Subject: Handling arm for mould work

Hello,

We build handling equipment for ceramic casting shops and sell it through integrators, who install and service it. Their customers still lift rim moulds by hand. We want a floor-mounted, six-axis industrial handling arm to do that work, and we expect to make 4,000 a year.

The arm must carry 165 kg at the flange and reach 2,655 mm from the base axis to the wrist centre. The speeds, from base to flange, are 130, 115, 125, 180, 180 and 260°/s, one axis at a time. The base needs a full turn without a blind sector. Repeatability should be ±0.1 mm.

Our moulds measure 785 × 600 × 105 mm and weigh 48 kg with the rim. We can machine recesses into their undersides. The arm has to roll a mould right over to drain it, and must not drop it if air or power fails. Integrators will also fit their own tools, so the flange must follow ISO 9409-1-125-6-M10.

Existing floor plates take eight M20 screws, at the corners of two concentric rectangles, 530 × 370 and 370 × 530 mm. Integrators move machines by fork truck, with blades up to 150 × 50 mm, or by crane. Please keep the arm with its mould tool below 1,300 kg.

The shops are wet and dusty, at 0 to 45 °C, so we need IP54. A separate cabinet supplies the motors at 200 V, and average power should be 2.5 kW. Air is at 5 bar.

We aim for a works cost of €20,000 without the cabinet. We are a casting and machining works with our own gear hobbing, but we have no gear grinder and cannot cut bevel gears. Field service must not need our own fitters.

Regards,
Head of Product

---

**What the load does to the shoulder**

The worst case is the arm stretched out level. With the lower arm 76° forward, the wrist centre lies 2,343 mm from the shoulder axis and the flange 215 mm further. The payload alone gives 165 × 9.81 × 2.558 = 4.1 kN m. With estimated link masses, the total is about 8.75 kN m.

The links follow from the reach: 312 mm out to the shoulder, a 1,075 mm lower arm, and a forearm of 1,280 mm set 225 mm above the elbow. Together, 312 + 1,075 sin 76° + √(1,280² + 225²) = 2,655 mm.

**Springs instead of a larger shoulder drive**

A 30 N m motor through a 192:1 reducer at 80% efficiency gives 4.61 kN m. That is about half of what the shoulder needs. A drive of twice the size would cost more and draw more current. A counterweight 0.5 m behind the axis would need 5,500 / (9.81 × 0.5) = 1,120 kg, which uses up nearly the whole mass limit.

I use a spring balancer that pulls on a 220 mm crank. Its line of pull passes close to the shoulder axis when the arm is upright, and its lever grows as the arm leans. Four nested springs give about 61 N/mm. At full lean they pull 25 kN at 218 mm, or 5.5 kN m, which leaves the motor about 3.3 kN m. The worst point of the travel is estimated at 3.97 kN m.

The springs are 54SiCr6, coiled in alternate hands and ground at the ends. Each stands on its own step at both ends, which keeps the coils apart.

**One type of motor for three main drives**

The cost target favours repeated drives. Axes 1 to 3 each have the same type of motor, and axes 2 and 3 also the same type of reducer. Cycloidal units suit this work because their own angular-contact bearings carry the links.

| Axis | Reduction | Rated torque, N m | Speed at 4,000 rpm, °/s |
|---|---:|---:|---:|
| 1 | 180 | 4,320 | 133 |
| 2 | 192 | 4,610 | 125 |
| 3 | 192 | 4,610 | 125 |
| 4 | 123 | 980 | 195 |
| 5 | 125 | 1,000 | 192 |
| 6 | 88 | 700 | 273 |

At the elbow, the payload takes 165 × 9.81 × 1.515 = 2.45 kN m. Forearm and wrist add about 1 kN m, so axis 3 has enough.

Axis 1 carries no weight, only inertia. That is about 2,500 kg m² at full stretch, so the peak of 10.8 kN m reaches 130°/s in about half a second, if it lasts to that speed.

Each arm reducer's output is held by 24 M12 screws of class 12.9. At 65 kN each and a friction of 0.15, they hold 24 × 65 × 0.15 × 0.1 = 23 kN m. The peak is 11.5 kN m.

**A full turn with cables through the middle**

A motor on the base axis would push the harness outside, where a full turn would wind it round the base. I set the motor 165 mm off centre and drive a hollow reducer through a 24:108 spur pair. The harness hangs through an 88 mm bore in three strands, and twists over 0.46 m.

A fixed lug and post would block part of the turn. Here the post pushes a hinged stop over until it lies on the turret, about 187° either way. At peak torque the post sees 10.8 / 0.2685 = 40 kN, 55 mm above its socket. On its 44 × 25 mm section that is 274 MPa in bending and 44 MPa in compression, against 345 MPa for S355 of this thickness. A harder crash bends the post, which is then renewed.

**Keeping weight out of the wrist**

Motors in the wrist would save shafts and gears. But three of them weigh 27 kg and would load the elbow with over 300 N m more. I put them above the elbow, where they drive three concentric shafts. Bevel pairs turn the last two drives through the wrist.

With 165 kg, axis 5 can hold a load centre 0.62 m from the wrist centre, and axis 6 one 0.43 m off its own axis, before the hand's own weight. The mould's centre lies 0.63 m off axis 6, but it needs only 48 × 9.81 × 0.627 = 295 N m.

The spur gears are 16MnCr5, hobbed and case hardened. As their flanks can't be ground, they have backlash to allow for quenching. The bevel gears are bought hardened and ground, and each is set with a shim.

**Cast links**

At 4,000 a year, patterns and core boxes pay, and a casting gives hollow links with bosses where the screws need them. Weldments would need many fitted plates and more labour. The base is grey iron. Turret, lower arm, elbow and wrist are ductile iron, with draft, and stock on the machined faces.

The forearm is A356 aluminium, as iron would add about 14 kg in the plain tube alone. Its root is 152 mm across with a 22 mm wall. Even the whole axis 3 peak of 11.5 kN m would give 45 MPa there and about 70 MPa in the 11 mm wall ahead. Fatigue at both, with the root's notch, has still to be worked out.

Smaller plates are laser cut. The motor covers are moulded in PC-ABS, with slots for cooling air.

**Holding a mould upside down**

A gripper that relies on air could drop the mould. I use a welded aluminium fork with two headed pins. The mould slides 45 mm under their heads, and a spring pushes a bolt 12 mm up into it. Air only withdraws the bolt, so a failed supply leaves the mould locked.

A rotary union between flange and fork passes air and the lock's switch signal while axis 6 turns.

**Cables, hoses and sealing**

Power and signals enter through a box behind the base. Main motor leads are 10 mm² for 32 A, and wrist motor leads 2.5 mm² for 11 A. Above the turret, the harness runs in conduit up the outside of the lower arm, where it can be reached. The tool's hose runs outside to the wrist.

Motor pilots and reducers have O-rings, and shafts have lip seals.

**Assembly, transport and service**

The turret goes onto the base with its reducer, which is screwed up from below. The lower arm follows, then the balancer, closed in a press and pinned on with the arm upright. Elbow, forearm and wrist come next, then harness and covers. The wrist is built on the bench and slides onto two splines, so an integrator can exchange it whole.

Four bolted-on pockets have 180 × 80 mm openings for truck blades. Each carries a lifting eye.

**Check against the brief**

- Payload 165 kg: met on estimated link masses, provided that the axis 4 reducer reaches its rating. With the load 300 mm out from the flange, axis 2 holds an estimated 4.45 of 4.61 kN m, too thin a margin to call met before the links are weighed.
- Reach 2,655 mm: met.
- Speeds: met by the gearing, one axis at a time, but not shown under load. Axis 3 needs the motor's full 4,000 rpm and, to lift 3.45 kN m, 3.45 × 2.18 / 0.8 = 9.4 kW from a 5.5 kW motor. Axis 2, with the same motor, needs 3.97 × 2.01 / 0.8 = 10.0 kW at its worst point. The supplier must confirm the motor's short-time torque at these speeds.
- Full turn at the base: met, 370°.
- Repeatability ±0.1 mm: to be tested. The axis 1 gears have 0.25 mm of backlash at a 135 mm radius. After the 40:1 reducer that is 0.12 mm at full reach, so precise moves should approach from one side.
- Mould size: met by the layout. Holding without air or power: met by the spring bolt, and by brakes of 45 and 12 N m on motors of 30 and 10 N m. The lock is to be tested, and so is the outside tool hose, whose slack limits how far axes 4 and 5 can turn with this tool. Rolling over is therefore open until the hose's length and path are worked out for it.
- Flange and floor screws: met, with six M10 on a 125 mm circle and eight 24 mm holes on the two rectangles.
- Truck and crane: openings met; the strength of brackets and eyes is to be calculated, and a lifting test is due.
- Mass below 1,300 kg: met at an estimated 1,165 kg, to be weighed.
- IP54, 0 to 45 °C and 2.5 kW average: to be tested. 200 V and 5 bar: met.
- 4,000 a year: the processes suit it; capacity is to be confirmed.
- €20,000: not costed. Repeated types of motor and reducer, the spring balancer and cast links serve it.
- No gear grinding or bevel cutting: met.
- Field service: missed for the axis 1 reducer; the rest is to be tried with an integrator. That reducer can be reached only with the arm lifted off the floor, and nobody may reach under 1,165 kg on a hook. Integrators need a stand that carries the arm without tipping and also holds the turret, which comes loose with all above it once the reducer's screws are undone from below. The stand's footing, its height and its hold on the turret have to be worked out before release, and the model doesn't have it. Also missing is a tool to hold the balancer's rod while its pin is drawn, as it pulls with 12 kN even with the arm upright.

The axis 4 reducer is a weak spot. To fit the slim forearm it is made to order, 200 mm across, and its supplier must prove the 1,000 N m rating. The harness's life in twist also needs a test. The controller limits axis 3 according to axis 2, as the stops alone would let the forearm meet the balancer or turret.

design.py (build123d, millimetres) builds the pieces and their assembly, and ends with product, the parts list, where each made piece names the folder of its shop programs. Its other words: bodies: what moves as one, the first standing still; joins: how the copies of a body hold; joints: a tree, each at 0 in the pose drawn; stops: copies that meet at the end of a range; loops: pins that close a linkage; couples: gears, screws, belts and cables; followers: pushed along until they touch; springs: their two ends; order: each copy with the way it comes from, and how far; show: about six seconds of the product at work; stands: false if it is held, hung or bolted down; mounted: what a wall, door or bench holds; pushed: stays until it is moved on; carries: the load of its use; yearly: how many are made in a year; spec: the ratings, loads, sizes and flows of such a product; drives: what moves each axis; tools: tool points with their payload; harnesses: wires and cables with their ends, holds and runs, cut to length; tolerances: datums, sizes and fits that matter, by piece. Part 1 of 5:

FILE: design.py
"""Six-axis handling arm, 165 kg payload, 2,655 mm reach, with motor covers, fork pockets and a mould fork.

Each link has its own frame: X forward, Y to the left, Z up, with the lower arm upright and the forearm level.
Castings are built in their link's frame, round pieces about their own z."""
import math
from contextlib import contextmanager
from functools import cache
from typing import NamedTuple

from build123d import *


# ---------------------------------------------------------------- axes and pose
SHOULDER_X, SHOULDER_Z, ARM_LENGTH, ELBOW_RISE, FOREARM_LENGTH, HAND_LENGTH = 312, 670, 1075, 225, 1280, 215
BASE_HEADING = -90
POSE = {"J1": -118, "J2": -12, "J3": 42, "J4": 0, "J5": 60, "J6": -21}  # J2, J3, J5: forward and down are positive
# J3 counts from the lower arm, and the controller narrows it with J2, so that the forearm never meets balancer or turret; the ranges stand alone here
TRAVEL = {"J1": (-185, 185), "J2": (-60, 76), "J3": (-233, 79), "J4": (-360, 360), "J5": (-125, 125), "J6": (-360, 360)}
SPEED = {"J1": 130, "J2": 115, "J3": 125, "J4": 180, "J5": 180, "J6": 260}
PAYLOAD, OVERRUN = 165, 2  # J1 to J3 meet their stops so many degrees past their ranges

# ---------------------------------------------------------------- shop practice
DRAFT, MOULD_DRAFT, STOCK, LEAD_IN, TIGHT, PLAY = 1.3, 1, 3, 0.8, 0.02, 0.05
PITCH = {3: 0.5, 4: 0.7, 5: 0.8, 6: 1, 8: 1.25, 10: 1.5, 12: 1.75, 16: 2, 20: 2.5, 24: 3}
TAP_DRILL = {3: 2.5, 4: 3.3, 5: 4.2, 6: 5, 8: 6.8, 10: 8.5, 12: 10.2, 16: 14, 20: 17.5, 24: 21}
CLEARANCE = {3: 3.4, 4: 4.5, 5: 5.5, 6: 6.6, 8: 9, 10: 11, 12: 13.5, 16: 17.5, 20: 22}
HEAD = {3: 5.5, 4: 7, 5: 8.5, 6: 10, 8: 13, 10: 16, 12: 18, 16: 24, 20: 30}  # ISO 4762
DRILL_POINT = 140
EDGE_BREAK = 0.4  # open edges of milled faces are chamfered so much, and small cut pieces are tumbled; they are drawn square
CAST_ROUND = 1.5  # the least round or bevel on an open edge that stays as cast
KEYS = {20: (6, 6, 3.5), 22: (6, 6, 3.5), 32: (10, 8, 5), 35: (10, 6, 3), 50: (8, 5, 2.5), 130: (12, 8, 5)}  # DIN 6885: width, height, depth in the shaft; thin tubes take low keys
KEY_LENGTH = 16
WAYS = {"+X": (1, 0, 0), "-X": (-1, 0, 0), "+Y": (0, 1, 0), "-Y": (0, -1, 0), "+Z": (0, 0, 1), "-Z": (0, 0, -1)}
HOME = Location()


def seat(x=0, y=0, z=0, way="+Z", turn=0):
    """A place whose z points that way; its x is the link's X, or Y where it looks along X."""
    return Plane((x, y, z), WAYS["+Y" if "X" in way else "+X"], WAYS[way]).location * Rot(0, 0, turn)


def up(z):
    return Pos(0, 0, z)


def under(z=0):
    """The place at z that looks the other way."""
    return seat(z=z, way="-Z")


LEFT, SIDE = seat(way="+Y"), seat(way="-Y")


def k5(d):
    """A journal that is tight in its bearing ring or gear, ISO 286."""
    return d + 0.01


def h6(d):
    """A track for needle rollers, ISO 286."""
    return d - 0.006


def polar(r, angle):
    return r * math.cos(math.radians(angle)), r * math.sin(math.radians(angle))


def circle(d, count, start=0):
    return [polar(d / 2, start + 360 * k / count) for k in range(count)]


def corners(w, h, x=0, y=0):
    return [(x + i * w / 2, y + j * h / 2) for i, j in ((1, 1), (-1, 1), (-1, -1), (1, -1))]


def rect(x0, x1, y0, y1, r=0):
    """A rectangle as corner circles (x, y, r), anticlockwise."""
    return [(x1 - r, y1 - r, r), (x0 + r, y1 - r, r), (x0 + r, y0 + r, r), (x1 - r, y0 + r, r)]


def octagon(flats, r):
    return [(x, y, r) for x, y in circle((flats - 2 * r) / math.cos(math.pi / 8), 8, 22.5)]


class Screws(NamedTuple):
    """A screw pattern on the face where the thread begins; the heads stand `grip` above it."""
    d: int
    length: int
    grip: float
    at: Location
    spots: list

    def on(self, place):
        return self._replace(at=place * self.at)

    def seen_from(self, place):
        return self.on(place.inverse())

    def places(self, z=0):
        return [self.at * Pos(x, y, z) for x, y in self.spots]

    @property
    def thread_depth(self):
        return math.ceil(self.length - self.grip + 1.6 * PITCH[self.d])

    @property
    def drill_depth(self):
        return math.ceil(self.thread_depth + 2.2 * PITCH[self.d])


class Bore(NamedTuple):
    """A machined round seat below its mouth. With no depth it is a spot face; `island` is a spigot that stays."""
    at: Location
    d: float
    depth: float = 0
    lead: float = 0
    island: float = 0
    above: float = 8

    def on(self, place):
        return self._replace(at=place * self.at)


def tooling(at, spots, depth, d=6.6):
    """Through holes by which a casting is screwed to the machine's plate."""
    return [Bore(at * Pos(x, y), d, depth, above=0) for x, y in spots]


# ---------------------------------------------------------------- bought drives
class Motor(NamedTuple):
    """Flange face on z = 0, shaft toward -z."""
    square: int
    flange: int
    pilot: float
    shaft: int
    rotor: int
    stator_end: int
    brake_end: int
    cap: int
    cap_end: int
    torque: int
    screws: Screws


MAIN_MOTOR = Motor(174, 18, 114.3, 32, 100, 165, 200, 104, 236, 30, Screws(12, 30, 18, HOME, circle(200, 4, 45)))
WRIST_MOTOR = Motor(110, 12, 95, 22, 62, 118, 150, 68, 185, 10, Screws(8, 20, 12, HOME, circle(130, 4, 45)))
MOTOR_SHAFT, MOTOR_SHOULDER, MOTOR_PILOT, MOTOR_PEAK, EFFICIENCY = 58, 12, 8, 2.5, 0.8
PINION_END, END_WASHER, SMALL_END_WASHER, COUNTERSINK = MOTOR_SHAFT + 0.5, (36, 4), (25, 3.5), 2.24  # an end screw, ISO 10642, draws a gear against its shaft's shoulder
END_SCREW = Screws(6, 16, PINION_END - MOTOR_SHAFT + END_WASHER[1], under(-MOTOR_SHAFT), [(0, 0)])
SMALL_END_SCREW = Screws(5, 12, SMALL_END_WASHER[1], HOME, [(0, 0)])
MAIN_SOCKETS = {"power": seat(113, 14, 175, "-Z"), "encoder": seat(113, -24, 175, "-Z")}
WRIST_SOCKETS = {"power": seat(33, 33, 162), "encoder": seat(-33, 33, 162)}


class Reducer(NamedTuple):
    """Case face on z = 0, spigot toward -z, output toward +z."""
    flange_d: int
    body_d: int
    output_d: int
    input_d: int
    spigot: int
    flange: int
    body_end: int
    face: int
    ratio: int
    face_seal: int
    case_screws: Screws
    output_screws: Screws
    play: float = PLAY
    grease_ways: tuple = ()  # circle and diameter of the three ways through the carrier

    @property
    def seal_z(self):
        return -min(self.spigot / 2, 12)


J1_REDUCER = Reducer(485, 420, 380, 146, 25, 35, 80, 90, 40, 254, Screws(12, 55, 35, HOME, circle(453, 20, 9)), Screws(16, 55, 28, up(90), circle(300, 18, 10)), 3 * PLAY, (224, 20))
ARM_REDUCER = Reducer(325, 284, 250, 58, 45, 30, 75, 85, 192, 166, Screws(12, 50, 30, HOME, circle(304, 16, 11.25)), Screws(12, 40, 22, up(85), circle(200, 24, 7.5)), grease_ways=(96, 16))
WRIST_REDUCER = Reducer(200, 166, 150, 66, 10, 16, 38, 44, 71, 108, Screws(8, 30, 16, HOME, circle(184, 12, 15)), Screws(8, 30, 16, up(44), circle(134, 12, 15)))
J4_REDUCER = WRIST_REDUCER._replace(spigot=56)  # hollow, so its discs and bearings need twice the length; made to order, it reaches back into the forearm's bulge
OUTPUT_RECESS, OUTPUT_RECESS_DEPTH, INPUT_NOSE, INPUT_END = 100, 4, 13, 36
O_RING, O_RING_GROOVE, SEAL_WASHER = 2.5, (3.4, 2), (8.7, 13, 1)  # cord; groove width and depth; bonded seal M8
CIRCLIPS = {20: (19, 1.3, 1.2, 2.1), 35: (33, 1.6, 1.5, 3.3), 50: (47, 2.15, 2, 4), 85: (83.4, 2.15, 2, 3.4),  # grooves to DIN 471 and 472, and for a snap ring WR85: diameter and width; the ring's thickness and mean section
            42: (44.5, 1.85, 1.75, 4.1), 52: (55, 2.15, 2, 4.7), 72: (75, 2.65, 2.5, 6.4)}
BEARINGS = {"6004": (20, 42, 12), "6304": (20, 52, 15), "6007": (35, 62, 14), "6207": (35, 72, 17), "6811": (55, 72, 9), "6917": (85, 120, 18), "6826": (130, 165, 18)}
NEEDLES = {"HK1216": (12, 18, 16), "HK2016": (20, 26, 16), "HK3516": (35, 42, 16), "HK5024": (50, 58, 24), "RNA6932": (40, 52, 36)}
SEAT_FITS = {"6917": 0, "6004": 0.004, "6007": 0.004, "6826": 0.004, "6304": 0.012, "6207": 0.012}  # housing bores: H6, K6, and M6 where the outer ring turns; N6 in aluminium and for needle bearings
SEAT_FOR = {name: size[1] - SEAT_FITS.get(name, 0.016) for name, size in {**BEARINGS, **NEEDLES}.items()}
SEALS = {20: (26, 4), 35: (42, 4), 40: (52, 5), 55: (72, 5), 65: (80, 8)}  # lip seals by shaft: outside and width
SHIMS, SHIM_T = {20: 28, 35: 45}, 1  # DIN 988, by shaft: outside; chosen in steps of 0.1 to set each mitre gear's mesh

# ---------------------------------------------------------------- covers and cable saddles
COVER_WALL, COVER_LUG, COVER_WASHER = 3, 4, (6.4, 18, 1.6)  # ISO 7093
MAIN_COVER, MAIN_COVER_HEIGHT, MAIN_COVER_NOTCH = rect(-98, 146, -98, 98, 28), 246, (54, 52)
# Cooling slots in two walls, so that air rises past the motor in any attitude: each wall's place, span and slots
MAIN_VENTS = {"+Y": (SIDE, (-104, -86), [[(x, 28, 4), (x, 212, 4)] for x in range(-56, 105, 16)]), "+X": (seat(way="+X"), (134, 152), [[(y, 72, 4), (y, 170, 4)] for y in range(-56, 57, 16)])}
MAIN_COVER_SCREWS = Screws(6, 16, COVER_LUG + COVER_WASHER[2], HOME, corners(264, 80, 24))
MAIN_COVER_PAD = rect(-119, 167, -101, 101, 34)
ARM_MOTOR_FACE = [(143, 72.6, 26), (-95, 72.6, 26), (-128, 45, 26), (-128, -45, 26), (-95, -77, 26), (143, -77, 26)]  # reaches out behind the reducer's seat for the vise
SADDLE_GAP, SADDLE_WIDTH, SADDLE_LENGTH, SHEET = 45, 26, 104, 3
SADDLE_SCREWS = Screws(6, 10, SHEET, HOME, [(42, 0), (-42, 0)])
SADDLE_BORES, SADDLE_EYE = {"Saddle insert": 21, "Base insert": 28}, 25  # they close on the sleeved bundles
SADDLE_PAD, EARTHED_PAD, BOND_SCREW = rect(-56, 56, -17, 17, 10), rect(-82, 56, -17, 17, 10), Screws(6, 12, 1.6, Pos(-68, 0), [(0, 0)])
NIPPLE = Screws(10, 8, 0, HOME, [(0, 0)])
ARM_OUTLET = Pos(-124, 0)  # grease goes in at the hub, through a pocket and the reducer, and out beside the motor

# ---------------------------------------------------------------- base
FOOT, FOOT_CORNER, FOOT_HEIGHT, BASE_TOP, BASE_CEILING = 610, 38, 70, 225, 192
CONE_FOOT_D, CONE_TOP_D, BASE_WALL = 572, 500, 20
J1_SEAT = under(310)
J1_FACE = J1_SEAT.position.Z - J1_REDUCER.face
ANCHOR_D, ANCHORS = 24, corners(530, 370) + corners(370, 530)
NECK_X, NECK_WIDTH, NECK_TOP, WINDOW = -330, 280, 208, rect(-100, 100, 88, 180, 20)
POCKET_X, POCKET_Y, POCKET_Z, POCKET_TUBE, POCKET_LENGTH = 260, 452, 112, (200, 100, 10, 15), 100
BRACKET_Z, BRACKET_T, BRACKET_WIDTH, BRACKET_LENGTH, EYE_T, EYE_HOLE = 73, 25, 88, 132, 12, 30
POCKET_PLATE = rect(-POCKET_LENGTH / 2, POCKET_LENGTH / 2, 0, 72)
BRACKET_SCREWS = Screws(20, 55, BRACKET_T, HOME, [(-102, 21), (-102, -21)])
BRACKET_SEATS = [seat(x, y, BRACKET_Z, turn=math.copysign(90, y)) for x, y in corners(2 * POCKET_X, 2 * POCKET_Y - POCKET_TUBE[0])]
BASE_SADDLE = seat(-205, 0, 160, "-Z", 90)
PIPE_D, PIPE_BORE, PIPE_COLLAR, PIPE_TOP = 100, 88, 106, 412
GROMMET = (83, 98, 3, 12)  # bore, rim, its thickness, shank
FOOT_RELIEF_SPAN, FOOT_RELIEF_DEPTH = (-100, 100), 10  # two reliefs drain the base
FOOT_RELIEFS, RELIEF_MOUTH = [rect(*FOOT_RELIEF_SPAN, 220, 330, 12), rect(*FOOT_RELIEF_SPAN, -330, -220, 12)], rect(*FOOT_RELIEF_SPAN, -FOOT_RELIEF_DEPTH, FOOT_RELIEF_DEPTH, 5)
STOP_POST, STOP_T, STOP_SOCKET = (44, 55), 25, 88  # the post bears the peak torque of J1; in a crash it bends, and is then renewed
# The post bears on the flanks and the floor of a milled socket, whose corners are drilled free; its screws only keep it there
STOP_POST_X, STOP_SOCKET_WIDTH = 256, STOP_POST[0] + 0.5
STOP_SOCKET_PLAN = rect(STOP_POST_X, STOP_POST_X + 100, -STOP_SOCKET_WIDTH / 2, STOP_SOCKET_WIDTH / 2, 10.5)
STOP_SOCKET_RELIEFS = [Bore(Pos(STOP_POST_X + 5, side * (STOP_SOCKET_WIDTH / 2 - 5), NECK_TOP), 15, STOP_SOCKET) for side in (-1, 1)]
STOP_POST_AT = seat(STOP_POST_X, 0, NECK_TOP, "+X")
STOP_POST_SCREWS = Screws(10, 40, STOP_T, HOME, [(0, -35), (0, -68)])
# J1's grease goes in on the turret, sinks through the reducer and leaves by a drilling under it
DRAIN_ANGLE, DRAIN_MOUTH, DRAIN_Z, DRAIN_PLUG, DRAIN_PLUG_SUNK = 120, 259, (J1_FACE + BASE_CEILING) / 2, Screws(16, 12, 0, HOME, [(0, 0)]), 5
DRAIN = DRAIN_PLUG._replace(length=DRAIN_PLUG.length + DRAIN_PLUG_SUNK).on(Rot(0, 0, DRAIN_ANGLE) * seat(DRAIN_MOUTH, 0, DRAIN_Z, "+X"))
DRAIN_WELL, DRAIN_LENGTH = Bore(Pos(*polar(J1_REDUCER.grease_ways[0] / 2, DRAIN_ANGLE), J1_FACE), 16, J1_FACE - DRAIN_Z + 8), DRAIN_MOUTH - J1_REDUCER.grease_ways[0] / 2
BASE_BORES = {
    "top": [Bore(up(BASE_TOP), 510), Bore(up(BASE_TOP), J1_REDUCER.output_d, BASE_TOP - J1_FACE, LEAD_IN), Bore(up(J1_FACE), PIPE_D, 33, LEAD_IN),
            *[Bore(seat(x, y, BRACKET_Z), 126) for x, y in corners(2 * POCKET_X, 2 * POCKET_X)], *[Bore(seat(x, y, FOOT_HEIGHT - 2), 42) for x, y in ANCHORS]],
    "bottom": [Bore(under(), 836), Bore(under(BASE_CEILING), 340), Bore(BASE_SADDLE * Pos(38, 0), 44), Bore(BASE_SADDLE * Pos(-38, 0), 44), Bore(BASE_SADDLE * BOND_SCREW.at, 44), Bore(BASE_SADDLE, 64)]}
ANCHOR_HOLES = [Bore(Pos(x, y, FOOT_HEIGHT - 2), ANCHOR_D, FOOT_HEIGHT + 6) for x, y in ANCHORS]
BASE_TOOLING = [tooling(up(BASE_TOP + STOCK), circle(430, 4, 45), 42), tooling(up(FOOT_HEIGHT), corners(280, 580), 76)]
BOX_OUTLINE, BOX_BODY, BOX_DEPTH, BOX_WALL, BOX_FLOOR = rect(-250, 250, 8, 216, 16), rect(-236, 236, 22, 202, 16), 152, 4, 6
BOX_SEAT = seat(NECK_X, way="-X", turn=180)
BOX_SCREWS = Screws(8, 20, BOX_FLOOR, HOME, corners(244, 84, 0, 138))
ENTRY_AT, ENTRY_HOLE, ENTRY_FRAME = Pos(0, 134, BOX_FLOOR), 72, rect(-46, 46, -46, 46, 8)  # the motor plugs pass the hole
ENTRY_SCREWS = Screws(4, 12, 6, HOME, corners(76, 76))
PANEL_T = 6
PANEL_SCREWS = Screws(6, 12, PANEL_T, up(BOX_DEPTH), corners(440, 194, 0, 112) + corners(150, 194, 0, 112))
PANEL_SOCKETS, SOCKET_CUTOUT = {"power": Pos(-130, 150), "signal": Pos(-130, 70)}, rect(-56, 56, -18, 18, 3)  # size 24 B housings
SOCKET_SCREWS = Screws(4, 10, 5, up(PANEL_T), corners(130, 32))
BATTERY_AT, BATTERY_BOX, BATTERY_DEPTH, CELL = Pos(175, 112), 78, 68, (34, 61)  # IEC LR20 cells
BATTERY_SCREWS = Screws(4, 12, 7, BATTERY_AT * up(PANEL_T), corners(92, 60))
BOARD_AT, BOARD_SIZE, BOARD_T, BOARD_HOLES, STANDOFF = Pos(45, 75) * under(), (120, 70), 1.6, corners(110, 60), 8
AIR_INLET, AIR_THREAD, EARTH_SCREW = Pos(0, 160), 16, Screws(6, 20, 1.6, Pos(-30, 160) * under(), [(0, 0)])

# ---------------------------------------------------------------- turret
TABLE_D, TABLE_PARTING, TABLE_TOP, TABLE_ROOM, TABLE_CEILING, TABLE_BOSS = 504, 335, 392, 404, 372, 410
WING = [(-232, -25, 20), (180, 20, 30), (100, 338, 18), (-226, 342, 14)]
WING_POCKETS = [[(-196, 226, 16), (-128, 262, 12), (-128, 312, 12), (-196, 308, 16)], [(-86, 268, 12), (22, 276, 12), (22, 312, 12), (-86, 312, 12)]]
J1_MODULE, J1_TEETH, J1_WIDTH, J1_GEAR_Z, SLEEVE_D = 2.5, (24, 108), 25, 342, 130
J1_MOTOR = seat(0, -J1_MODULE * sum(J1_TEETH) / 2, 399, turn=180)
J2_SEAT, MOTOR_GAP = seat(0, 65, 0, "+Y"), 70
SHOULDER = Pos(SHOULDER_X, 0, SHOULDER_Z)
J2_MOTOR = SHOULDER * J2_SEAT * under(-MOTOR_GAP) * Rot(0, 0, -90)
CHEEK = [(SHOULDER_X, SHOULDER_Z, 196), (118, 372, 20), (255, 372, 34), (345, 440, 34)]
PIVOT_X, PIVOT_Z, BALANCER_Y, CRANK, PIVOT_D, PIVOT_SPAN, PIVOT_EAR = -320, 660, 165, 220, 50, 315, 42
FAR_WALL = [(150, 700, 40), (PIVOT_X, PIVOT_Z, 62), (-222, 362, 20), (170, 362, 20)]
FAR_WALL_PLAN = [(-400, -30, 12), (220, -30, 12), (220, 40, 12), (165, 2, 50), (70, 56, -50), (-400, -6, 12)]
FAR_WALL_SWEEP = [(-420, -34, 12), (60, 54, 100), (215, 60, 12), (-420, 60, 12)]
FAR_WALL_ARCH = [(25, 550, 50), (-110, 550, 50), (-130, 430, 30), (45, 430, 30)]
NEAR_WALL = [(112, 436, 18), (-5, 665, -190), (PIVOT_X, PIVOT_Z, 62), (-222, 354, 18), (96, 354, 18)]
NEAR_WALL_SIDES = (325, 366)
PIVOT_SEATS = [seat(PIVOT_X, BALANCER_Y + side * (PIVOT_SPAN / 2 + PIVOT_EAR), PIVOT_Z, way) for side, way in ((1, "+Y"), (-1, "-Y"))]
PIN_HEAD, PIN_HEAD_T, PIVOT_LENGTH, ROD_PIN_LENGTH = 92, 7, 69, 130
THRUST_WASHER, THRUST_PAD = (50.5, 78, 2), 84
PIN_NIPPLE = NIPPLE.on(up(PIN_HEAD_T))
PIVOT_FEED, ROD_PIN_FEED = Bore(seat(25, 0, -57, "+X"), 4, 22), Bore(seat(-20, 0, -81, "-X"), 4, 17)  # the balancer pulls, so the pins' sides that face each other are unloaded
PIN_SCREWS = Screws(6, 16, PIN_HEAD_T, HOME, circle(72, 4, 45))
TURRET_SADDLE = seat(92, 262, TABLE_TOP + 3, turn=110)
CLIPS = {"J1": seat(-188, -104, TABLE_TOP - 2, turn=195), "J2": seat(178, -76, TABLE_TOP - 2, turn=90), "arm": seat(92, 116, TABLE_TOP - 2, turn=210)}
CLIP_BORES, CLIP_SCREW = {"Cable clip": 14, "Large cable clip": 22}, Screws(6, 12, 3, HOME, [(0, 0)])
CLIP_KINDS = {"J1": "Cable clip", "J2": "Cable clip", "arm": "Large cable clip"}
CLIP_EYES = {kind: (11 + bore / 2, 0, 6 + bore / 2) for kind, bore in CLIP_BORES.items()}
# In the arch, the harness's three strands hang from a saddle over J1's axis
HANGER_AT, HANGER_T = seat(0, -33, 535, "-Y"), 6
HANGER = [(48, -7, 6), (48, 7, 6), (26, 25, -12), (8, 122, 6), (-8, 122, 6), (-26, 25, -12), (-48, 7, 6), (-48, -7, 6)]
HANGER_SCREWS, HANGER_SADDLE = Screws(6, 16, HANGER_T, HOME, [(0, 85), (0, 115)]), HANGER_AT * under()
STRANDS = {"J1": (-11, 12, 12.5), "J2": (11, 12, 12.5), "arm": (0, 32, SADDLE_BORES["Saddle insert"])}  # each one's place in the insert, and its bore
# The post pushes the swing stop over until it lies on the turret's hood, which leaves J1 more than a turn
SWING_AT, SWING_ANGLE, SWING_WIDTH, SWING_LENGTH, SWING_HOOD = seat(-258, 0, 354, "-X"), 50, 50, 124, rect(-284, -212, -120, 120, 14)
SWING_EYE, SWING_PIN_SEAT = 20, Bore(SWING_AT, 16, 32, above=2)
WALL_THREADS = Screws(10, 15, 0, seat(38, NEAR_WALL_SIDES[1], 421, "+Y"), [(-20, 0), (20, 0)])  # for the user's hose clamp
J1_PORTS = {"Grease nipple": seat(-150, 90, TABLE_TOP - 2), "Grease plug": seat(146, -122, TABLE_TOP - 2)}  # inlet and vent
PIPE_SEAL = (PIPE_D, 120, 12)
JOINT_BORES = [Bore(HOME, 340), Bore(HOME, ARM_REDUCER.body_d, ARM_REDUCER.spigot + 1, LEAD_IN)]
MOTOR_BORE = Bore(HOME, MAIN_MOTOR.pilot, 29, LEAD_IN)
HUB_POCKET, OUTLET_POCKET = Bore(under(ARM_REDUCER.face), 120, 4), Bore(ARM_OUTLET * under(ARM_REDUCER.spigot + 1 - MOTOR_GAP), 30, 3)  # they open the grease ports to the reducer
PIVOT_BORES = [Bore(HOME, 122), Bore(HOME, PIVOT_D, PIVOT_EAR + 1, LEAD_IN)]
TURRET_BORES = {
    "bottom": [Bore(J1_SEAT, 512), Bore(J1_SEAT, J1_REDUCER.body_d, J1_REDUCER.spigot + 1, LEAD_IN), Bore(under(TABLE_CEILING), SEAT_FOR["6826"], 18, LEAD_IN),
               Bore(under(TABLE_CEILING + 18), 154, 1), Bore(under(TABLE_CEILING + 19), PIPE_SEAL[1], PIPE_SEAL[2], LEAD_IN), Bore(under(TABLE_BOSS - 7), PIPE_D + 4, 8)],
    "top": [MOTOR_BORE.on(J1_MOTOR), Bore(TURRET_SADDLE, 116), *[Bore(at, 26) for at in (*J1_PORTS.values(), *CLIPS.values())]],
    "left": [*[b.on(SHOULDER * J2_SEAT) for b in JOINT_BORES], OUTLET_POCKET.on(J2_MOTOR), *[b.on(PIVOT_SEATS[0]) for b in PIVOT_BORES]],
    "right": [MOTOR_BORE.on(J2_MOTOR), Bore(HANGER_AT * Pos(0, 96), 76), *[b.on(PIVOT_SEATS[1]) for b in PIVOT_BORES]]}
TURRET_TOOLING = [tooling(up(TABLE_TOP), [(-190, 300), (-190, 245), (-140, 300), (-70, 300), (-70, 278), (0, 300)], 26), tooling(SHOULDER * seat(0, 68, 0, "+Y"), [(141, 58), (141, -58), (152, 0)], 72) + tooling(seat(0, 14, SHOULDER_Z, "+Y"), corners(120, 70, -120), 56),
                  tooling(J1_MOTOR * up(STOCK), [(153, 76), (140, 90), (-104, 80)], 42)]

# ---------------------------------------------------------------- balancer, along its own z from the pivot toward the rod's eye
CAN_D, CAN_WALL, CAN_FLOOR, CAN_REAR, CAN_MOUTH, CAN_FLANGE, CAN_HOLE = 280, 12, 18, -188, 280, 302, 70
PLATE_T, PLATE_NOSE, PLATE_FLOOR = 25, 62, 4
CAN_SCREWS = Screws(12, 50, PLATE_T, up(CAN_MOUTH), circle(290, 8, 22.5))
CAN_COVER_D, CAN_COVER_T = 116, 6
CAN_COVER_SCREWS = Screws(6, 12, CAN_COVER_T, under(CAN_REAR), circle(94, 4, 45))
CAN_PIVOTS = [seat(side * (PIVOT_SPAN / 2 - THRUST_WASHER[2] - 0.2), way=way) for side, way in ((1, "+X"), (-1, "-X"))]
CAN_REGISTER, GUIDE_D, GUIDE_LENGTH, GUIDE_COLLAR = 262, 64, 130, (104, 7)
GUIDE_BUSH = (55, 50)  # outside and length of the two self-lubricating bushes, r6 in H7
GUIDE_SCREWS = Screws(6, 16, GUIDE_COLLAR[1], up(CAN_MOUTH + PLATE_NOSE), circle(86, 4, 45))
CAN_BORES = {"mouth": [Bore(up(CAN_MOUTH), 344), Bore(up(CAN_MOUTH), CAN_REGISTER, 8, LEAD_IN)], "rear": [Bore(under(CAN_REAR), 140)],
             **{name: [Bore(at, 104), Bore(at, SEAT_FOR["HK5024"], 25, LEAD_IN), Bore(at, 53, 36)] for name, at in zip(("left", "right"), CAN_PIVOTS)}}
ROD_D, ROD_THREAD, ROD_LENGTH, SEAT_D, SEAT_T, WIPER = 45, 24, 453, 248, 14, (55, 7)
EYE_R, EYE_NECK, EYE_WIDTH, ROD_PIN_D = 42, 58, 48, 40
# Together 61.5 N/mm: 12.3 kN with the arm upright and 25 kN at full lean, where the preset wires see under 800 MPa and keep the coil gaps of EN 13906
SPRINGS = {"Core spring": (11, 124, 11.5, 560), "Inner spring": (15, 160, 9.25, 565), "Middle spring": (18, 202, 7.5, 595), "Outer spring": (18, 246, 7, 760)}  # wire, outside, active coils, free length
SPRING_GRADE = "silicon-chromium 54SiCr6, 1700 MPa"  # EN 10089, hardened and tempered after coiling
SPRING_STEP = 8  # each spring has its own step on the seat and in the front plate
SPRING_RISE = {name: SPRING_STEP * k for k, name in enumerate(reversed(SPRINGS))}
SPRING_HAND = dict(zip(SPRINGS, ("left", "right") * 2))

# ---------------------------------------------------------------- lower arm
ARM_PARTING, ARM_FACE, ARM_WALL = 205, 280, 14
ARM_ROWS = [  # height, back, front, inner side, outer side
    (0, -160, 166, 124, 240), (110, -168, 179, 121, 266), (215, -126, 186, 121, 276), (320, -84, 187, 126, 277), (430, -70, 188, 136, 277), (540, -64, 189, 150, 277),
    (650, -64, 187, 165, 277), (760, -70, 183, 175, 277), (865, -90, 175, 179, 277), (970, -126, 163, 180, 275), (1075, -150, 151, 180, 270)]
J2_HUB_D, J3_HUB_D, HUB_RECESS, HUB_SKIRT = 364, 320, 236, 47
J3_SEAT = seat(0, 150, 0, "+Y")
HUB_SEATS = [J2_SEAT, up(ARM_LENGTH) * J3_SEAT]
CRANK_LOBE, CRANK_SIDES, CRANK_SLOT = [(-CRANK, 0, 52), (-100, -95, 50), (-105, 150, 50)], (114, 243), 52
ROD_PIN_SEAT = seat(-CRANK, 246, 0, "+Y")
CHANNEL_X, CHANNEL_WIDTH, CHANNEL_FLOOR, CHANNEL = 50, 64, 228, (215, 420, 700, 885)
HARNESS_COVER, HARNESS_COVER_AT = rect(-68, 68, -115, 115, 14), seat(CHANNEL_X + 4, ARM_FACE, 560, "+Y")
HARNESS_COVER_SCREWS = Screws(6, 12, SHEET, HOME, corners(112, 190))
ARM_SADDLES = [seat(0, ARM_FACE, 165, "+Y", 8), seat(58, ARM_FACE, 898, "+Y", 12)]
CORE_HOLES, CORE_HOLE_D = (350, 740), 84
ARM_TOOLING = tooling(seat(CHANNEL_X, ARM_PARTING, 0, "+Y") * under(), [(x, z) for z in CORE_HOLES for x in (-12, 12)], 50)
ARM_GATE = (190, 540, 220)  # the bevelled land where the gate is dressed off: x, z and length
HUB_DOME = 10
HUB_PORTS = {port: up(ARM_REDUCER.face + ARM_REDUCER.output_screws.grip + HUB_DOME) * Pos(x, -32) for port, x in (("Grease nipple", 5), ("Grease plug", 28))}
ARM_PADS = [EARTHED_PAD, SADDLE_PAD]
ARM_THREADS = Screws(6, 6, 0, seat(0, 277, 0, "+Y"), [(2, -835), (2, -860), (104, -835), (104, -860)])  # for the user's hose clamps
ARM_BORES = {
    "inner": [b.on(at) for at in HUB_SEATS for b in (Bore(under(HUB_SKIRT), 338), Bore(under(HUB_SKIRT), ARM_REDUCER.body_d + 6, 33),
                                                      Bore(under(ARM_REDUCER.face - 5), ARM_REDUCER.output_d, 5, LEAD_IN), HUB_POCKET)],
    "outer": [*[Bore(at * up(ARM_REDUCER.face + ARM_REDUCER.output_screws.grip), HUB_RECESS - 10, island=164) for at in HUB_SEATS], Bore(ROD_PIN_SEAT, 104), Bore(ROD_PIN_SEAT, ROD_PIN_D, 134, LEAD_IN)]}

# ---------------------------------------------------------------- elbow housing and forearm; FOREARM_AXIS has z forward, x to the left, y up
FOREARM_AXIS = seat(0, 0, ELBOW_RISE, "+X")
J3_MOTOR = J3_SEAT * under(-MOTOR_GAP)
ELBOW_WEB, ELBOW_WEB_SIDES = [(0, 0, 166), (196, 4, 28), (226, 138, 28)], (84, 146)
ELBOW_POCKET = [(202, 142, 28), (196, 196, 20), (160, 136, 16)]
MOTOR_PLATE, PLATE_OUTLINE, GEAR_ROOM, ELBOW_FRONT, ELBOW_MOUTH = 150, rect(-147, 147, -126, 126, 26), (166, 228), 262, 120
WRIST_MODULE, WRIST_TEETH, WRIST_WIDTH, WHEEL_X = 2, (30, 52), 17, {"J4": 206, "J5": 187, "J6": 168}
WRIST_CENTRES, PINION_HUB = WRIST_MODULE * sum(WRIST_TEETH) / 2, 50
J4_BEARING_X, J4_BEARING_PLAY = 234, 0.3  # the J4 wheel's bearing lies between a shoulder of the elbow housing and the forearm's spigot
PINIONS = {"J1": (J1_MODULE, J1_TEETH[0], MOTOR_SHAFT - J1_WIDTH - 2, PINION_END, MAIN_MOTOR.shaft),  # module, teeth, their start and end from the motor's flange, bore
           **{j: (WRIST_MODULE, WRIST_TEETH[0], x - MOTOR_PLATE, x - MOTOR_PLATE + WRIST_WIDTH, WRIST_MOTOR.shaft) for j, x in WHEEL_X.items()}}
MOTOR_ANGLES = {"J4": 45, "J5": 135, "J6": 225}
WRIST_MOTORS = {j: FOREARM_AXIS * Pos(*polar(WRIST_CENTRES, a), MOTOR_PLATE) * Rot(0, 0, a - 45) * under() for j, a in MOTOR_ANGLES.items()}
WRIST_COVER_AT, WRIST_COVER_HEIGHT = FOREARM_AXIS * under(MOTOR_PLATE), 262
WRIST_COVER = [(-102, 102, 22), (-102, -102, 22), (102, -102, 22), (108, 39, 16), (84, 63, -8), (60, 108, 16)]
WRIST_COVER_SCREWS = Screws(6, 16, COVER_LUG + COVER_WASHER[2], HOME, [(134, -85), (134, 15), (-134, -85), (-134, 70)])
WRIST_VENTS, WRIST_VENT_WALL = [[(y, 34, 4), (y, 228, 4)] for y in range(-88, 89, 16)], (-126, -114)  # cooling slots in the right wall
WRIST_LID, WRIST_LID_T, WRIST_WINDOW = rect(-104, 104, -104, 36, 10), 1.5, rect(-74, 74, -84, -14, 12)  # the window under the lid reaches the motors' plugs
WRIST_LID_SCREWS = Screws(5, 12, WRIST_LID_T, up(WRIST_COVER_HEIGHT), corners(184, 116, 0, -34))
TUNNEL, TUNNEL_D = FOREARM_AXIS * Pos(52, -100), 38
FOREARM_FLANGE, FOREARM_END, TUBE_D, BULGE_D, FOREARM_WALL = 204, 1020, (160, 146), 206, 12
FOREARM_FLANGE_T, FOREARM_WASHER = 23, (10.5, 20, 2)  # the screws are tightened to 55 N m, 33 kN, which is 150 MPa under the washers
TUBE_SPAN = (ELBOW_FRONT + FOREARM_FLANGE_T + 4.5, FOREARM_END - 135)
ROOT_NECK, ROOT_RADIUS, ROOT_RUN_OUT, ROOT_WALL = 152, 6, 20, 22  # behind the screw heads a turned radius joins flange and tube, and runs out at so many degrees
FOREARM_SCREWS = Screws(10, 45, FOREARM_FLANGE_T + FOREARM_WASHER[2], up(ELBOW_FRONT), circle(184, 12, 15))
VALVE_BOX, VALVE_BOX_HEIGHT, VALVE_BOX_AT = rect(-102, 102, -84, 84, 8), 96, seat(186, 0, ELBOW_RISE + 129)
VALVE_BOX_SCREWS = Screws(6, 12, 3, HOME, corners(30, 90, 2))
VALVE_LID_SCREWS = Screws(4, 12, 4, up(VALVE_BOX_HEIGHT - 4), corners(188, 152))
HOSE_D, HOSE_OUTLET, GLAND_D, GLAND_DEPTH = 35, seat(102, 48, 36, "+X"), 41, 38
ELBOW_INLET, ELBOW_OUTLET = NIPPLE.on(seat(195, -121, 172, "-Y")), NIPPLE.on(seat(190, 142, 272, "+Y"))  # grease
ELBOW_BORES = {
    "left": [*[b.on(J3_SEAT) for b in JOINT_BORES], OUTLET_POCKET.on(J3_MOTOR), Bore(ELBOW_OUTLET.at, 20)],
    "right": [MOTOR_BORE.on(J3_MOTOR), Bore(ELBOW_INLET.at, 26)],
    "rear": [Bore(at, WRIST_MOTOR.pilot, 17, LEAD_IN) for at in WRIST_MOTORS.values()],
    "front": [Bore(FOREARM_AXIS * up(ELBOW_FRONT), 226), Bore(FOREARM_AXIS * up(ELBOW_FRONT), ELBOW_MOUTH - 7, 36), Bore(FOREARM_AXIS * up(ELBOW_FRONT), ELBOW_MOUTH, ELBOW_FRONT - J4_BEARING_X, LEAD_IN)],
    "top": [Bore(VALVE_BOX_AT, 150)]}
ELBOW_TOOLING = [tooling(J3_SEAT * up(STOCK), corners(116, 282), 72), tooling(seat(214, way="+X"), [(12, 88), (60, 72)], 40)]
LOOP_PLATE_AT, LOOP_PLATE, LOOP_PLATE_T = seat(340, 0, ELBOW_RISE - 84, "-Z"), [(22, 14, 12), (-22, 14, 12), (-34, -126, 14), (-16, -130, 14), (46, -78, 14)], 8
LOOP_PLATE_SCREWS = Screws(6, 16, LOOP_PLATE_T, HOME, [(-8, 0), (24, 0)])
ELBOW_SADDLE = Pos(4, -98, LOOP_PLATE_T) * Rot(0, 0, 35)
J4_SEAT, J4_CASE_SCREWS = up(FOREARM_END), WRIST_REDUCER.case_screws._replace(length=40)  # three diameters of thread in the aluminium
SHAFT_NOSE, REAR_JOURNAL, NEEDLE_SEAT, SEAL_SEAT = 6, 52, 42, 5
J4_HUB_COLLAR, J4_HUB_SEAL, KEYWAY_RUN_OUT = 25, 27, 2  # the J4 reducer's hub ends in a collar, whose lip seal keeps the wrist's grease from the keyway


class Shaft(NamedTuple):
    """A forearm shaft. At its rear end, the wheel on its `seat` and any ball bearing lie between two circlips; `front` counts from the wrist centre."""
    stock: int
    d: int
    bore: int
    rear: int
    seat: int
    front: int
    bearing: str
    needles: str = ""

    @property
    def length(self):
        return FOREARM_LENGTH + self.front - self.rear

    @property
    def bearing_span(self):
        start = self.rear + SHAFT_NOSE + self.seat
        return start, start + (BEARINGS[self.bearing][2] if self.bearing else 0)


# J4's bearing sits on its wheel's hub, close to the teeth, J5's in the J4 wheel, J6's in the J5 wheel. The J6 shaft would whirl at 1.7 times its top speed
SHAFTS = {"J4": Shaft(51, 50, 41, 257, 36, -237, "", "HK3516"), "J5": Shaft(36, 35, 25, 209, 22, -196, "6207", "HK2016"), "J6": Shaft(22, 20, 0, WHEEL_X["J6"], 17, -191, "6304")}
INNER_SHAFT, FRONT_JOURNAL = {"J4": "J5", "J5": "J6"}, {"J4": 96, "J5": 89, "J6": 53}
# Each wheel's hub: diameter and end, its nose, the recess that lets pliers spread the circlip (DIN 471), and how tight it is shrunk on, at 120 C
WHEEL_HUBS = {"J4": (k5(85), 268, 65, 66, 0.04), "J5": (62, 231, 48, 47, 0.035), "J6": (0, 0, 32, 32, 0.025)}
J4_BEARING_END = J4_BEARING_X + BEARINGS["6917"][2]
ROOT_SPIGOT, ROOT_RECESS, ROOT_FLOOR = J4_BEARING_END + J4_BEARING_PLAY, WHEEL_HUBS["J4"][1] + 3, 293
FOREARM_BORES = {
    "root": [Bore(under(ROOT_SPIGOT), 132), Bore(under(ELBOW_FRONT), 216, island=ELBOW_MOUTH - 2 * PLAY, above=15), Bore(under(ROOT_SPIGOT), 108, ROOT_RECESS - ROOT_SPIGOT),
             Bore(under(ROOT_RECESS), 74, ROOT_FLOOR - ROOT_RECESS + 2), Bore(under(ROOT_RECESS), *SEALS[65], LEAD_IN)],
    "tip": [Bore(J4_SEAT, 220), Bore(J4_SEAT, J4_REDUCER.body_d, 38, LEAD_IN)],
    "pad": [Bore(FOREARM_AXIS.inverse() * LOOP_PLATE_AT, 84)]}

# ---------------------------------------------------------------- wrist, from the wrist centre
J4_FACE = FOREARM_END + WRIST_REDUCER.face - FOREARM_LENGTH
NECK_D, NECK_BORE, WRIST_FLANGE, WRIST_SIDE, BOSS_D, BOSS_END = 94, 78, 150, 60, 55, 74
J5_SEAT, J6_SEAT = seat(0, -116, 0, "+Y"), seat(153, way="+X")
J5_OUTPUT_SCREWS = Screws(8, 60, 45, under(WRIST_REDUCER.face), WRIST_REDUCER.output_screws.spots)
J5_CAP_T, J5_CAP_HEIGHT = 18, 46
J5_CASE_SCREWS = Screws(8, 50, WRIST_REDUCER.flange + J5_CAP_T, under(WRIST_REDUCER.flange), WRIST_REDUCER.case_screws.spots)
SPLINE_MODULE, SPLINE_NECK, SPLINES = 0.8, 10, {"J5": (40, 21), "J6": (20, 15)}  # teeth and length; the wrist unbolts and slides off them
SIDE_SHAFT_END = 20.3  # from the apex: a shaft ends inside its small mitre gear, so that the end washer bears on the gear
J5_MITRE_SHAFT, J6_MITRE_SHAFT, MITRE_BEARINGS, MITRE_NEEDLES = (-164, -41), (SHAFTS["J6"].front + 1, -SIDE_SHAFT_END), {"J5": -140, "J6": -161}, -61
J6_COUPLING_LENGTH, COUPLING_SCREWS = 32, Screws(4, 12, 6, under(J5_MITRE_SHAFT[0]), circle(51, 6, 30))
SMALL_MITRE, LARGE_MITRE = (2, 24, 9, 20, 32, 38), (2.5, 28, 10, 35, 50, 62)  # module, teeth, face, bore, hub, mounting distance
SET_SCREW = Screws(5, 6, 0, HOME, [(0, 0)])
SET_SCREW_TIPS = [Rot(0, 0, angle) * seat(k5(LARGE_MITRE[3]) / 2, 0, 48, "+X") for angle in (120, 240)]  # in a large mitre gear's hub, as the J6 gear leaves no room for a nut
CARTRIDGE_PILOT, CARTRIDGE_SCREWS = NECK_BORE + 3, Screws(4, 10, 3, under(J4_FACE + 4), circle(90, 6))
SIDE_MODULE, SIDE_TEETH, SIDE_WIDTH, SIDE_GEAR_Y = 1.5, (42, 32, 30), 14, 77
IDLER_X = SIDE_MODULE * (SIDE_TEETH[0] + SIDE_TEETH[1]) / 2
DRIVE_X = IDLER_X + SIDE_MODULE * (SIDE_TEETH[1] + SIDE_TEETH[2]) / 2
INPUT_FAR_ENDS = {"J5": INPUT_NOSE - J5_SEAT.position.Y, "J6": J6_SEAT.position.X + INPUT_END - DRIVE_X}  # of the reducers' input hubs, from the apex
J5_SHAFT, J6_STUB = (36, INPUT_FAR_ENDS["J5"] - 0.5), (SIDE_SHAFT_END, INPUT_FAR_ENDS["J6"])
GEAR_CASE, GEAR_CASE_FLOOR, GEAR_CASE_TOP, GEAR_COVER_T = [(122, 44, 12), (-32, 26, 30), (-32, -26, 30), (122, -44, 12)], 76, 93, 8
GEAR_POCKET = [(0, 0, 36), (DRIVE_X, 0, 28)]
GEAR_CASE_SCREWS = Screws(6, 50, GEAR_CASE_TOP + GEAR_COVER_T - WRIST_SIDE, up(WRIST_SIDE), corners(18, 80, 113))
GEAR_COVER_SCREWS = Screws(6, 20, GEAR_COVER_T, up(GEAR_CASE_TOP), [(-42, 34), (-42, -34), (35, 46), (35, -46)])
GEAR_CASE_DOWEL, GEAR_CASE_DOWELS = (6, 16), [Pos(127, y, WRIST_SIDE) for y in (26, -26)]
DOWEL_PLAY, DOWEL_POSITION = 0.03, 0.02  # the dowels are tight in the tilting body, and the case slips over them
PRESS_PORT, PRESS_PORT_DEPTH = NIPPLE.on(seat(DRIVE_X, -100, 0, "-Y")), 72  # a drift through it presses the drive gear's mitre on, or its shaft out
HOSE_BRACKET, HOSE_BRACKET_T, HOSE_BRACKET_AT = [(250, -74, 6), (250, -42, 6), (106, -40, 14)], 6, LEFT * up(GEAR_CASE_TOP + GEAR_COVER_T)  # its fork keeps the rotary union's ring from turning
HOSE_BRACKET_SCREWS = GEAR_CASE_SCREWS._replace(length=55, grip=GEAR_CASE_SCREWS.grip + HOSE_BRACKET_T, spots=GEAR_CASE_SCREWS.spots[2:])
RING_SIDE, RING_PLAN = [(0, 0, 108), (128, -42, 14), (128, 42, 14)], [(144, -83, 6), (-119, -83, 6), (-119, -98, 6), (100, -98, 6), (144, -88, 6)]
BEVEL_BOX_SIDE = [(DRIVE_X, 0, 33), (106, -42, 12), (140, -50, 6), (140, 50, 6), (106, 42, 12)]
BEVEL_BOX_PLAN = [(144, 57, 6), (60, 57, 6), (60, -34, 6), (78, -50, -10), (94, -84, 6), (144, -84, 6)]
BEVEL_ROOM, J6_RING = [(DRIVE_X, 0, 27), (165, -24, 6), (165, 24, 6)], (200, 18)
FLANGE_D, FLANGE_RECESS, FLANGE_PIN, FLANGE_T = 160, 80, 10, HAND_LENGTH - 153 - WRIST_REDUCER.face  # ISO 9409-1-125-6-M10
FLANGE_SCREWS = Screws(8, 25, FLANGE_T - 9, up(-FLANGE_T), WRIST_REDUCER.output_screws.spots)
FLANGE_OUTLET = NIPPLE.on(up(-8))  # grease goes in at the J5 cap and passes every wrist gear
CIRCLIP_AT = LEFT * up(SMALL_MITRE[5] + BEARINGS["6004"][2])

WRIST_BORES = {
    "rear": [Bore(seat(J4_FACE, way="-X"), 170), Bore(seat(J4_FACE, way="-X"), OUTPUT_RECESS, 4, LEAD_IN), Bore(seat(J4_FACE + 4, way="-X"), CARTRIDGE_PILOT, 30, LEAD_IN)],
    "right": [Bore(J5_SEAT * under(WRIST_REDUCER.face - 3), 172), Bore(J5_SEAT * under(WRIST_REDUCER.face - 3), WRIST_REDUCER.output_d, 3, LEAD_IN)],
    "left": [Bore(LEFT * up(BOSS_END), 72), Bore(LEFT * up(WRIST_SIDE - 2), 104, island=h6(BOSS_D), above=21),
             Bore(LEFT * up(BOSS_END), 37, 46), Bore(LEFT * up(BOSS_END), SEAT_FOR["6004"], BOSS_END - SMALL_MITRE[5], LEAD_IN)]}
HAND_BORES = {
    "front": [Bore(J6_SEAT, 212), Bore(J6_SEAT, WRIST_REDUCER.body_d, WRIST_REDUCER.spigot + 1, LEAD_IN), Bore(J6_SEAT, 72, INPUT_NOSE + 2)],
    "right": [Bore(J5_SEAT * under(WRIST_REDUCER.flange), 272), Bore(J5_SEAT * under(WRIST_REDUCER.flange), WRIST_REDUCER.body_d, 24, LEAD_IN)],
    "left": [Bore(seat(DRIVE_X, WRIST_SIDE, 0, "+Y"), 37, 32), Bore(seat(DRIVE_X, WRIST_SIDE, 0, "+Y"), SEAT_FOR["6004"], WRIST_SIDE - SMALL_MITRE[5], LEAD_IN)]}

# ---------------------------------------------------------------- mould fork: z out of the flange, x along the tines
FORK_PLATE, FORK_T = [(180, 162, 20), (124, 162, 20), (0, 0, 85), (124, -162, 20), (180, -162, 20)], 15
# A rotary union between flange and fork takes air and the lock switch's signal to the tool, and leaves J6 its two turns
UNION_HEIGHT, UNION_RING, UNION_BORE, UNION_NECK, AIR_WAY = 50, (150, 196, 30), 30, 20, 6
UNION_INLET = Pos(HAND_LENGTH + UNION_HEIGHT / 2, -58)  # on the hose bracket
UNION_ELBOW = seat(HAND_LENGTH, way="+X").inverse() * HOSE_BRACKET_AT * UNION_INLET * up(HOSE_BRACKET_T + 23) * Rot(0, 0, 30)
UNION_MOUTH, UNION_OUTLETS = UNION_ELBOW * seat(0, GLAND_DEPTH + 10, 0, "+Y"), {"air": Pos(29, 0, UNION_HEIGHT + 10), "signal": Pos(*polar(29, 50), UNION_HEIGHT + 10)}
FORK_SCREWS = Screws(10, 80, FORK_T + UNION_HEIGHT, HOME, circle(125, 6, 30))
FORK_HOLES = FORK_SCREWS._replace(grip=FORK_T)
FLANGE_PIN_AT = polar(125 / 2, 0)
FORK_TUBE, POST_X, POST_LENGTH, TINE_Y, TINE_LENGTH = (60, 60, 4, 6), 150, 100, 140, 700
TINE_TOP = UNION_HEIGHT + FORK_T + POST_LENGTH
FORK_PIN, FORK_PIN_NECK, FORK_PINS = (36, 54), (20, 10, 40), [(320, TINE_Y), (790, -TINE_Y)]
# The mould slides under the pins' heads, and a bolt springs up into it, so that it can neither lift nor slide back; air draws the bolt
KEYHOLE_PLAY, KEYHOLE_SLIDE = 0.8, 45
LOCK_PLATE, LOCK_PLATE_T = rect(-35, 35, FORK_TUBE[0] / 2 - TINE_Y, TINE_Y - FORK_TUBE[0] / 2), 10
LOCK_AT, LOCK_BODY, LOCK_LENGTH = Pos(275, 0, TINE_TOP + FORK_TUBE[3] + LOCK_PLATE_T), rect(-24, 24, -24, 24, 5), 59
LOCK_BOLT, LOCK_REACH, LOCK_PISTON, LOCK_STROKE = 20, 28, (32, 14, 24), 15
LOCK_SCREWS, LOCK_PORTS = Screws(6, 55, 46, HOME, corners(32.5, 32.5)), {"air": seat(-34, 0, 11, "-X"), "signal": seat(-30, 0, 34, "-X")}  # ISO 21287, bore 32
MOULD, MOULD_T, RIM_X, RIM_SIZE, RIM_HEIGHT = rect(235, 1020, -300, 300, 30), 105, 500, (235, 205), 75
MOULD_BED = rect(255, 970, -255, 255, 20)
MOULD_CLAMPS = corners(440, 548, 630)


# ---------------------------------------------------------------- stops of J2 and J3, and zero marks
class Stop(NamedTuple):
    """A cast lug with a buffer on each flank; the buffers' faces lie `half` degrees to both sides of `angle`. The lower arm's strikers are `striker` degrees wide."""
    at: Location
    angle: float
    half: float
    striker: float
    buffer: tuple  # radial length, height, thickness
    top: int

    @property
    def buffer_seats(self):
        length, height, thickness = self.buffer
        return [self.at * SIDE * Rot(0, 0, self.angle + side * self.half) * seat(STOP_R + length / 2, -side * thickness, height / 2 - self.top, way) * Rot(-side * DRAFT, 0, 0)
                for side, way in ((1, "+Y"), (-1, "-Y"))]


STOP_R, BUFFER_SCREW = 174, Screws(8, 20, 4, HOME, [(0, 0)])
STOPS = {"J2": Stop(SHOULDER, 266, 35, 28, (40, 36, 40), 102), "J3": Stop(HOME, 13, 14.5, 15, (50, 25, 25), 175)}
ZERO_NOTCH = (4, 3, 14)  # width, depth, length; with an axis at zero, a gauge blade lies in the notches of both its links


def notch(face, r, angle):
    return face * Rot(0, 0, angle) * Pos(r, 0)


ZERO_MARKS = {
    "Base": {"J1": notch(up(BASE_TOP), 245, -36)},
    "Turret": {"J1": notch(J1_SEAT, 245, 36), "J2": notch(SHOULDER * J2_SEAT, 161, 22.5)},
    "Lower arm": {"J2": notch(HUB_SEATS[0] * under(HUB_SKIRT), 171, -22.5), "J3": notch(HUB_SEATS[1] * under(HUB_SKIRT), 155, 135)},
    "Elbow housing": {"J3": notch(J3_SEAT, 158, -135)},
    "Forearm": {"J4": notch(J4_SEAT, 98, 90)},
    "Wrist housing": {"J4": notch(seat(J4_FACE, way="-X"), 71, -90), "J5": notch(WRIST_BORES["right"][0].at, 79, 90)},
    "Tilting body": {"J5": notch(HAND_BORES["right"][0].at, 103, 90), "J6": notch(J6_SEAT, 96, 0)},
    "Tool flange": {"J6": notch(HOME, 76, 0)}}


# ================================================================ features
def outline(circles, at=HOME, inset=0):
    """The sketch that a belt makes round circles (x, y, r), anticlockwise; a negative r is a hollow corner."""
    rounds = [(Vector(x, y), r - inset) for x, y, r in circles]
    lines = []
    for (a, ra), (b, rb) in zip(rounds, rounds[1:] + rounds[:1]):
        normal = (b - a).normalized().rotate(Axis.Z, -math.degrees(math.acos((ra - rb) / (b - a).length)))
        lines.append((a + normal * ra, b + normal * rb))
    with BuildSketch(Plane(at)) as sketch:
        with BuildLine():
            for (start, end), (following, _) in zip(lines, lines[1:] + lines[:1]):
                Line(start, end)
                if (following - end).length > 1e-6:
                    TangentArc(end, following, tangent=end - start)
        make_face()
    return sketch.sketch


def slab(circles, z0, z1, at=HOME, mode=Mode.ADD, inset=0):
    return extrude(outline(circles, at * up(z0), inset), z1 - z0, Plane(at).z_dir, mode=mode)


def turned(profile, at=HOME, mode=Mode.ADD):
    """Revolves corners (r, z) or (r, z, fillet) about z."""
    with BuildSketch(Plane(at * Plane.XZ.location)) as half:
        Polygon(*[p[:2] for p in profile], align=None)
        for r, z, radius in (p for p in profile if len(p) == 3):
            fillet(half.vertices().sort_by_distance((r, z, 0))[0], radius)
    return revolve(half.sketch, Axis(at.position, Plane(at).z_dir), mode=mode)


def disc(d, z0, z1, at=HOME, mode=Mode.ADD, bore=0):
    return turned([(bore / 2, z0), (d / 2, z0), (d / 2, z1), (bore / 2, z1)], at, mode)


def steps(outside, inside=None, edge=0.5):
    """A turned profile from runs of z, diameter, z, diameter ... z, with its outer corners chamfered."""
    def side(run):
        return [(run[k] / 2, run[k + j]) for k in range(1, len(run), 2) for j in (-1, 1)]
    points = [Vector(p) for p in side(outside) + side(inside or (outside[0], 0, outside[-1]))[::-1]]
    profile = []
    for before, p, after in zip(points[-1:] + points, points, points[1:] + points[:1]):
        a, b = p - before, after - p
        broken = p.X > 0 and a.cross(b).Z > 0 and min(a.length, b.length) > 2 * edge
        profile += [p - a.normalized() * edge, p + b.normalized() * edge] if broken else [p]
    return [(round(p.X, 4), round(p.Y, 4)) for p in profile]


def drafted(circles, z0, z1, at=HOME, parting=None, edges=(0, 0), draft=DRAFT, inset=0):
    """A solid that narrows both ways from its parting (z0 if left out), with its lower and upper edges rounded."""
    parting = z0 if parting is None else parting
    with BuildPart() as part:
        loft([outline(circles, up(z), inset + abs(z - parting) * math.tan(math.radians(draft))) for z in sorted({z0, parting, z1})], ruled=True)
        for end, radius in zip((0, -1), edges):
            if radius:
                fillet(part.edges().group_by(Axis.Z)[end], radius)
    return part.part.moved(at)


def wall(side, plan, z0, z1, parting, edge=0):
    """A cast wall: its side view within its drafted plan."""
    with BuildPart() as part:
        slab(side, -400, 400, SIDE)
        add(drafted(plan, z0, z1, parting=parting), mode=Mode.INTERSECT)
        if edge:
            fillet([e for f in part.faces() if abs(f.normal_at().Y) > 0.3 for e in f.edges()
                    if any(abs(g.normal_at().Y) < 0.01 and any(e.is_same(h) for h in g.edges()) for g in part.faces())], edge)
    return part.part


def machine(*groups):
    for b in (b for group in groups for b in group):
        r, inner = b.d / 2, b.island / 2
        mouth = [(r, -b.lead), (r + b.lead, 0), (r + b.lead, b.above)] if b.lead else [(r, b.above)]
        turned([(inner, -b.depth), (r, -b.depth), *mouth, (inner, b.above)], b.at, Mode.SUBTRACT)


def holes(profile, places):
    with BuildPart() as hole:
        turned(profile)
    add([hole.part.moved(place) for place in places], mode=Mode.SUBTRACT)


def drill(*patterns, counterbore=0):
    for s in patterns:
        r, head = CLEARANCE[s.d] / 2, HEAD[s.d] / 2 + 0.5
        top = [(r, s.grip), (head, s.grip), (head, s.grip + counterbore), (0, s.grip + counterbore)] if counterbore else [(r, s.grip + 1), (0, s.grip + 1)]
        holes([(0, -1), (r, -1), *top], s.places())


def tap(*patterns, through=0):
    for s in patterns:
        r, core, depth = s.d / 2, TAP_DRILL[s.d] / 2, through or s.drill_depth
        point = core / math.tan(math.radians(DRILL_POINT / 2))
        holes([(0, -depth - point), (core, -depth), (core, -s.thread_depth), (r, -s.thread_depth), (r, 0), (0, 0)], s.places())


def flank(module, teeth, backlash):
    """Radius and half angle of a tooth at its root, at the foot of the involute, at the pitch circle and at the tip."""
    pitch, angle = module * teeth / 2, math.radians(20)
    base = pitch * math.cos(angle)

    def half(r):
        local = math.acos(min(base / r, 1))
        return math.degrees((math.pi * module / 2 - backlash) / (2 * pitch) + math.tan(angle) - angle - math.tan(local) + local)
    return [(r, half(r)) for r in (pitch - 1.25 * module, max(base, pitch - 0.9 * module), pitch, pitch + module)]


def gear_backlash(module):
    # It leaves room for the quench: the flanks stay as hobbed, as the shop has no gear grinder
    return 0.05 * module


def cut_teeth(module, teeth, z0, z1):
    """Cuts involute gaps into a blank; a tooth stands on +x."""
    rows = flank(module, teeth, gear_backlash(module))
    one, other = [polar(r, a) for r, a in rows], [polar(r, 360 / teeth - a) for r, a in rows]
    with BuildSketch(Plane.XY.offset(z0)) as gap:
        with BuildLine():
            Polyline(one[1], one[0], other[0], other[1])
            ThreePointArc(*one[1:])
            ThreePointArc(*other[1:])
            Polyline(one[3], polar(rows[3][0] + module, 180 / teeth), other[3])
        make_face()
    extrude([gap.sketch.face().rotate(Axis.Z, 360 * k / teeth) for k in range(teeth)], z1 - z0, (0, 0, 1), mode=Mode.SUBTRACT)


def tip_d(module, teeth):
    return module * (teeth + 2) - 0.1


def spline_bore(joint):
    return SPLINE_MODULE * (SPLINES[joint][0] - 2) + 0.1


def spline_broach(joint):
    """The corners of an inner spline, whose straight flanks touch the shaft's involutes at the pitch circle."""
    teeth = SPLINES[joint][0]
    pitch, slope = Vector(polar(SPLINE_MODULE * teeth / 2, 90 / teeth)), Vector(polar(SPLINE_MODULE, 90 / teeth - 20))
    foot, tip = pitch - slope * 1.2, pitch + slope * 1.3
    return [tuple(Vector(p.X, side * p.Y).rotate(Axis.Z, 360 * k / teeth))[:2] for k in range(teeth) for p, side in ((foot, -1), (tip, -1), (tip, 1), (foot, 1))]


def spline_neck(joint, z):
    """The hob's run-out, from z upward."""
    return SPLINE_MODULE * (SPLINES[joint][0] - 2.5) - 0.2, z, z + SPLINE_NECK


def clip_groove(d, z, way):
    """The groove of a circlip that lies against a face at z, above it (1) or below (-1)."""
    return CIRCLIPS[d][0], *sorted((z, z + way * CIRCLIPS[d][1]))
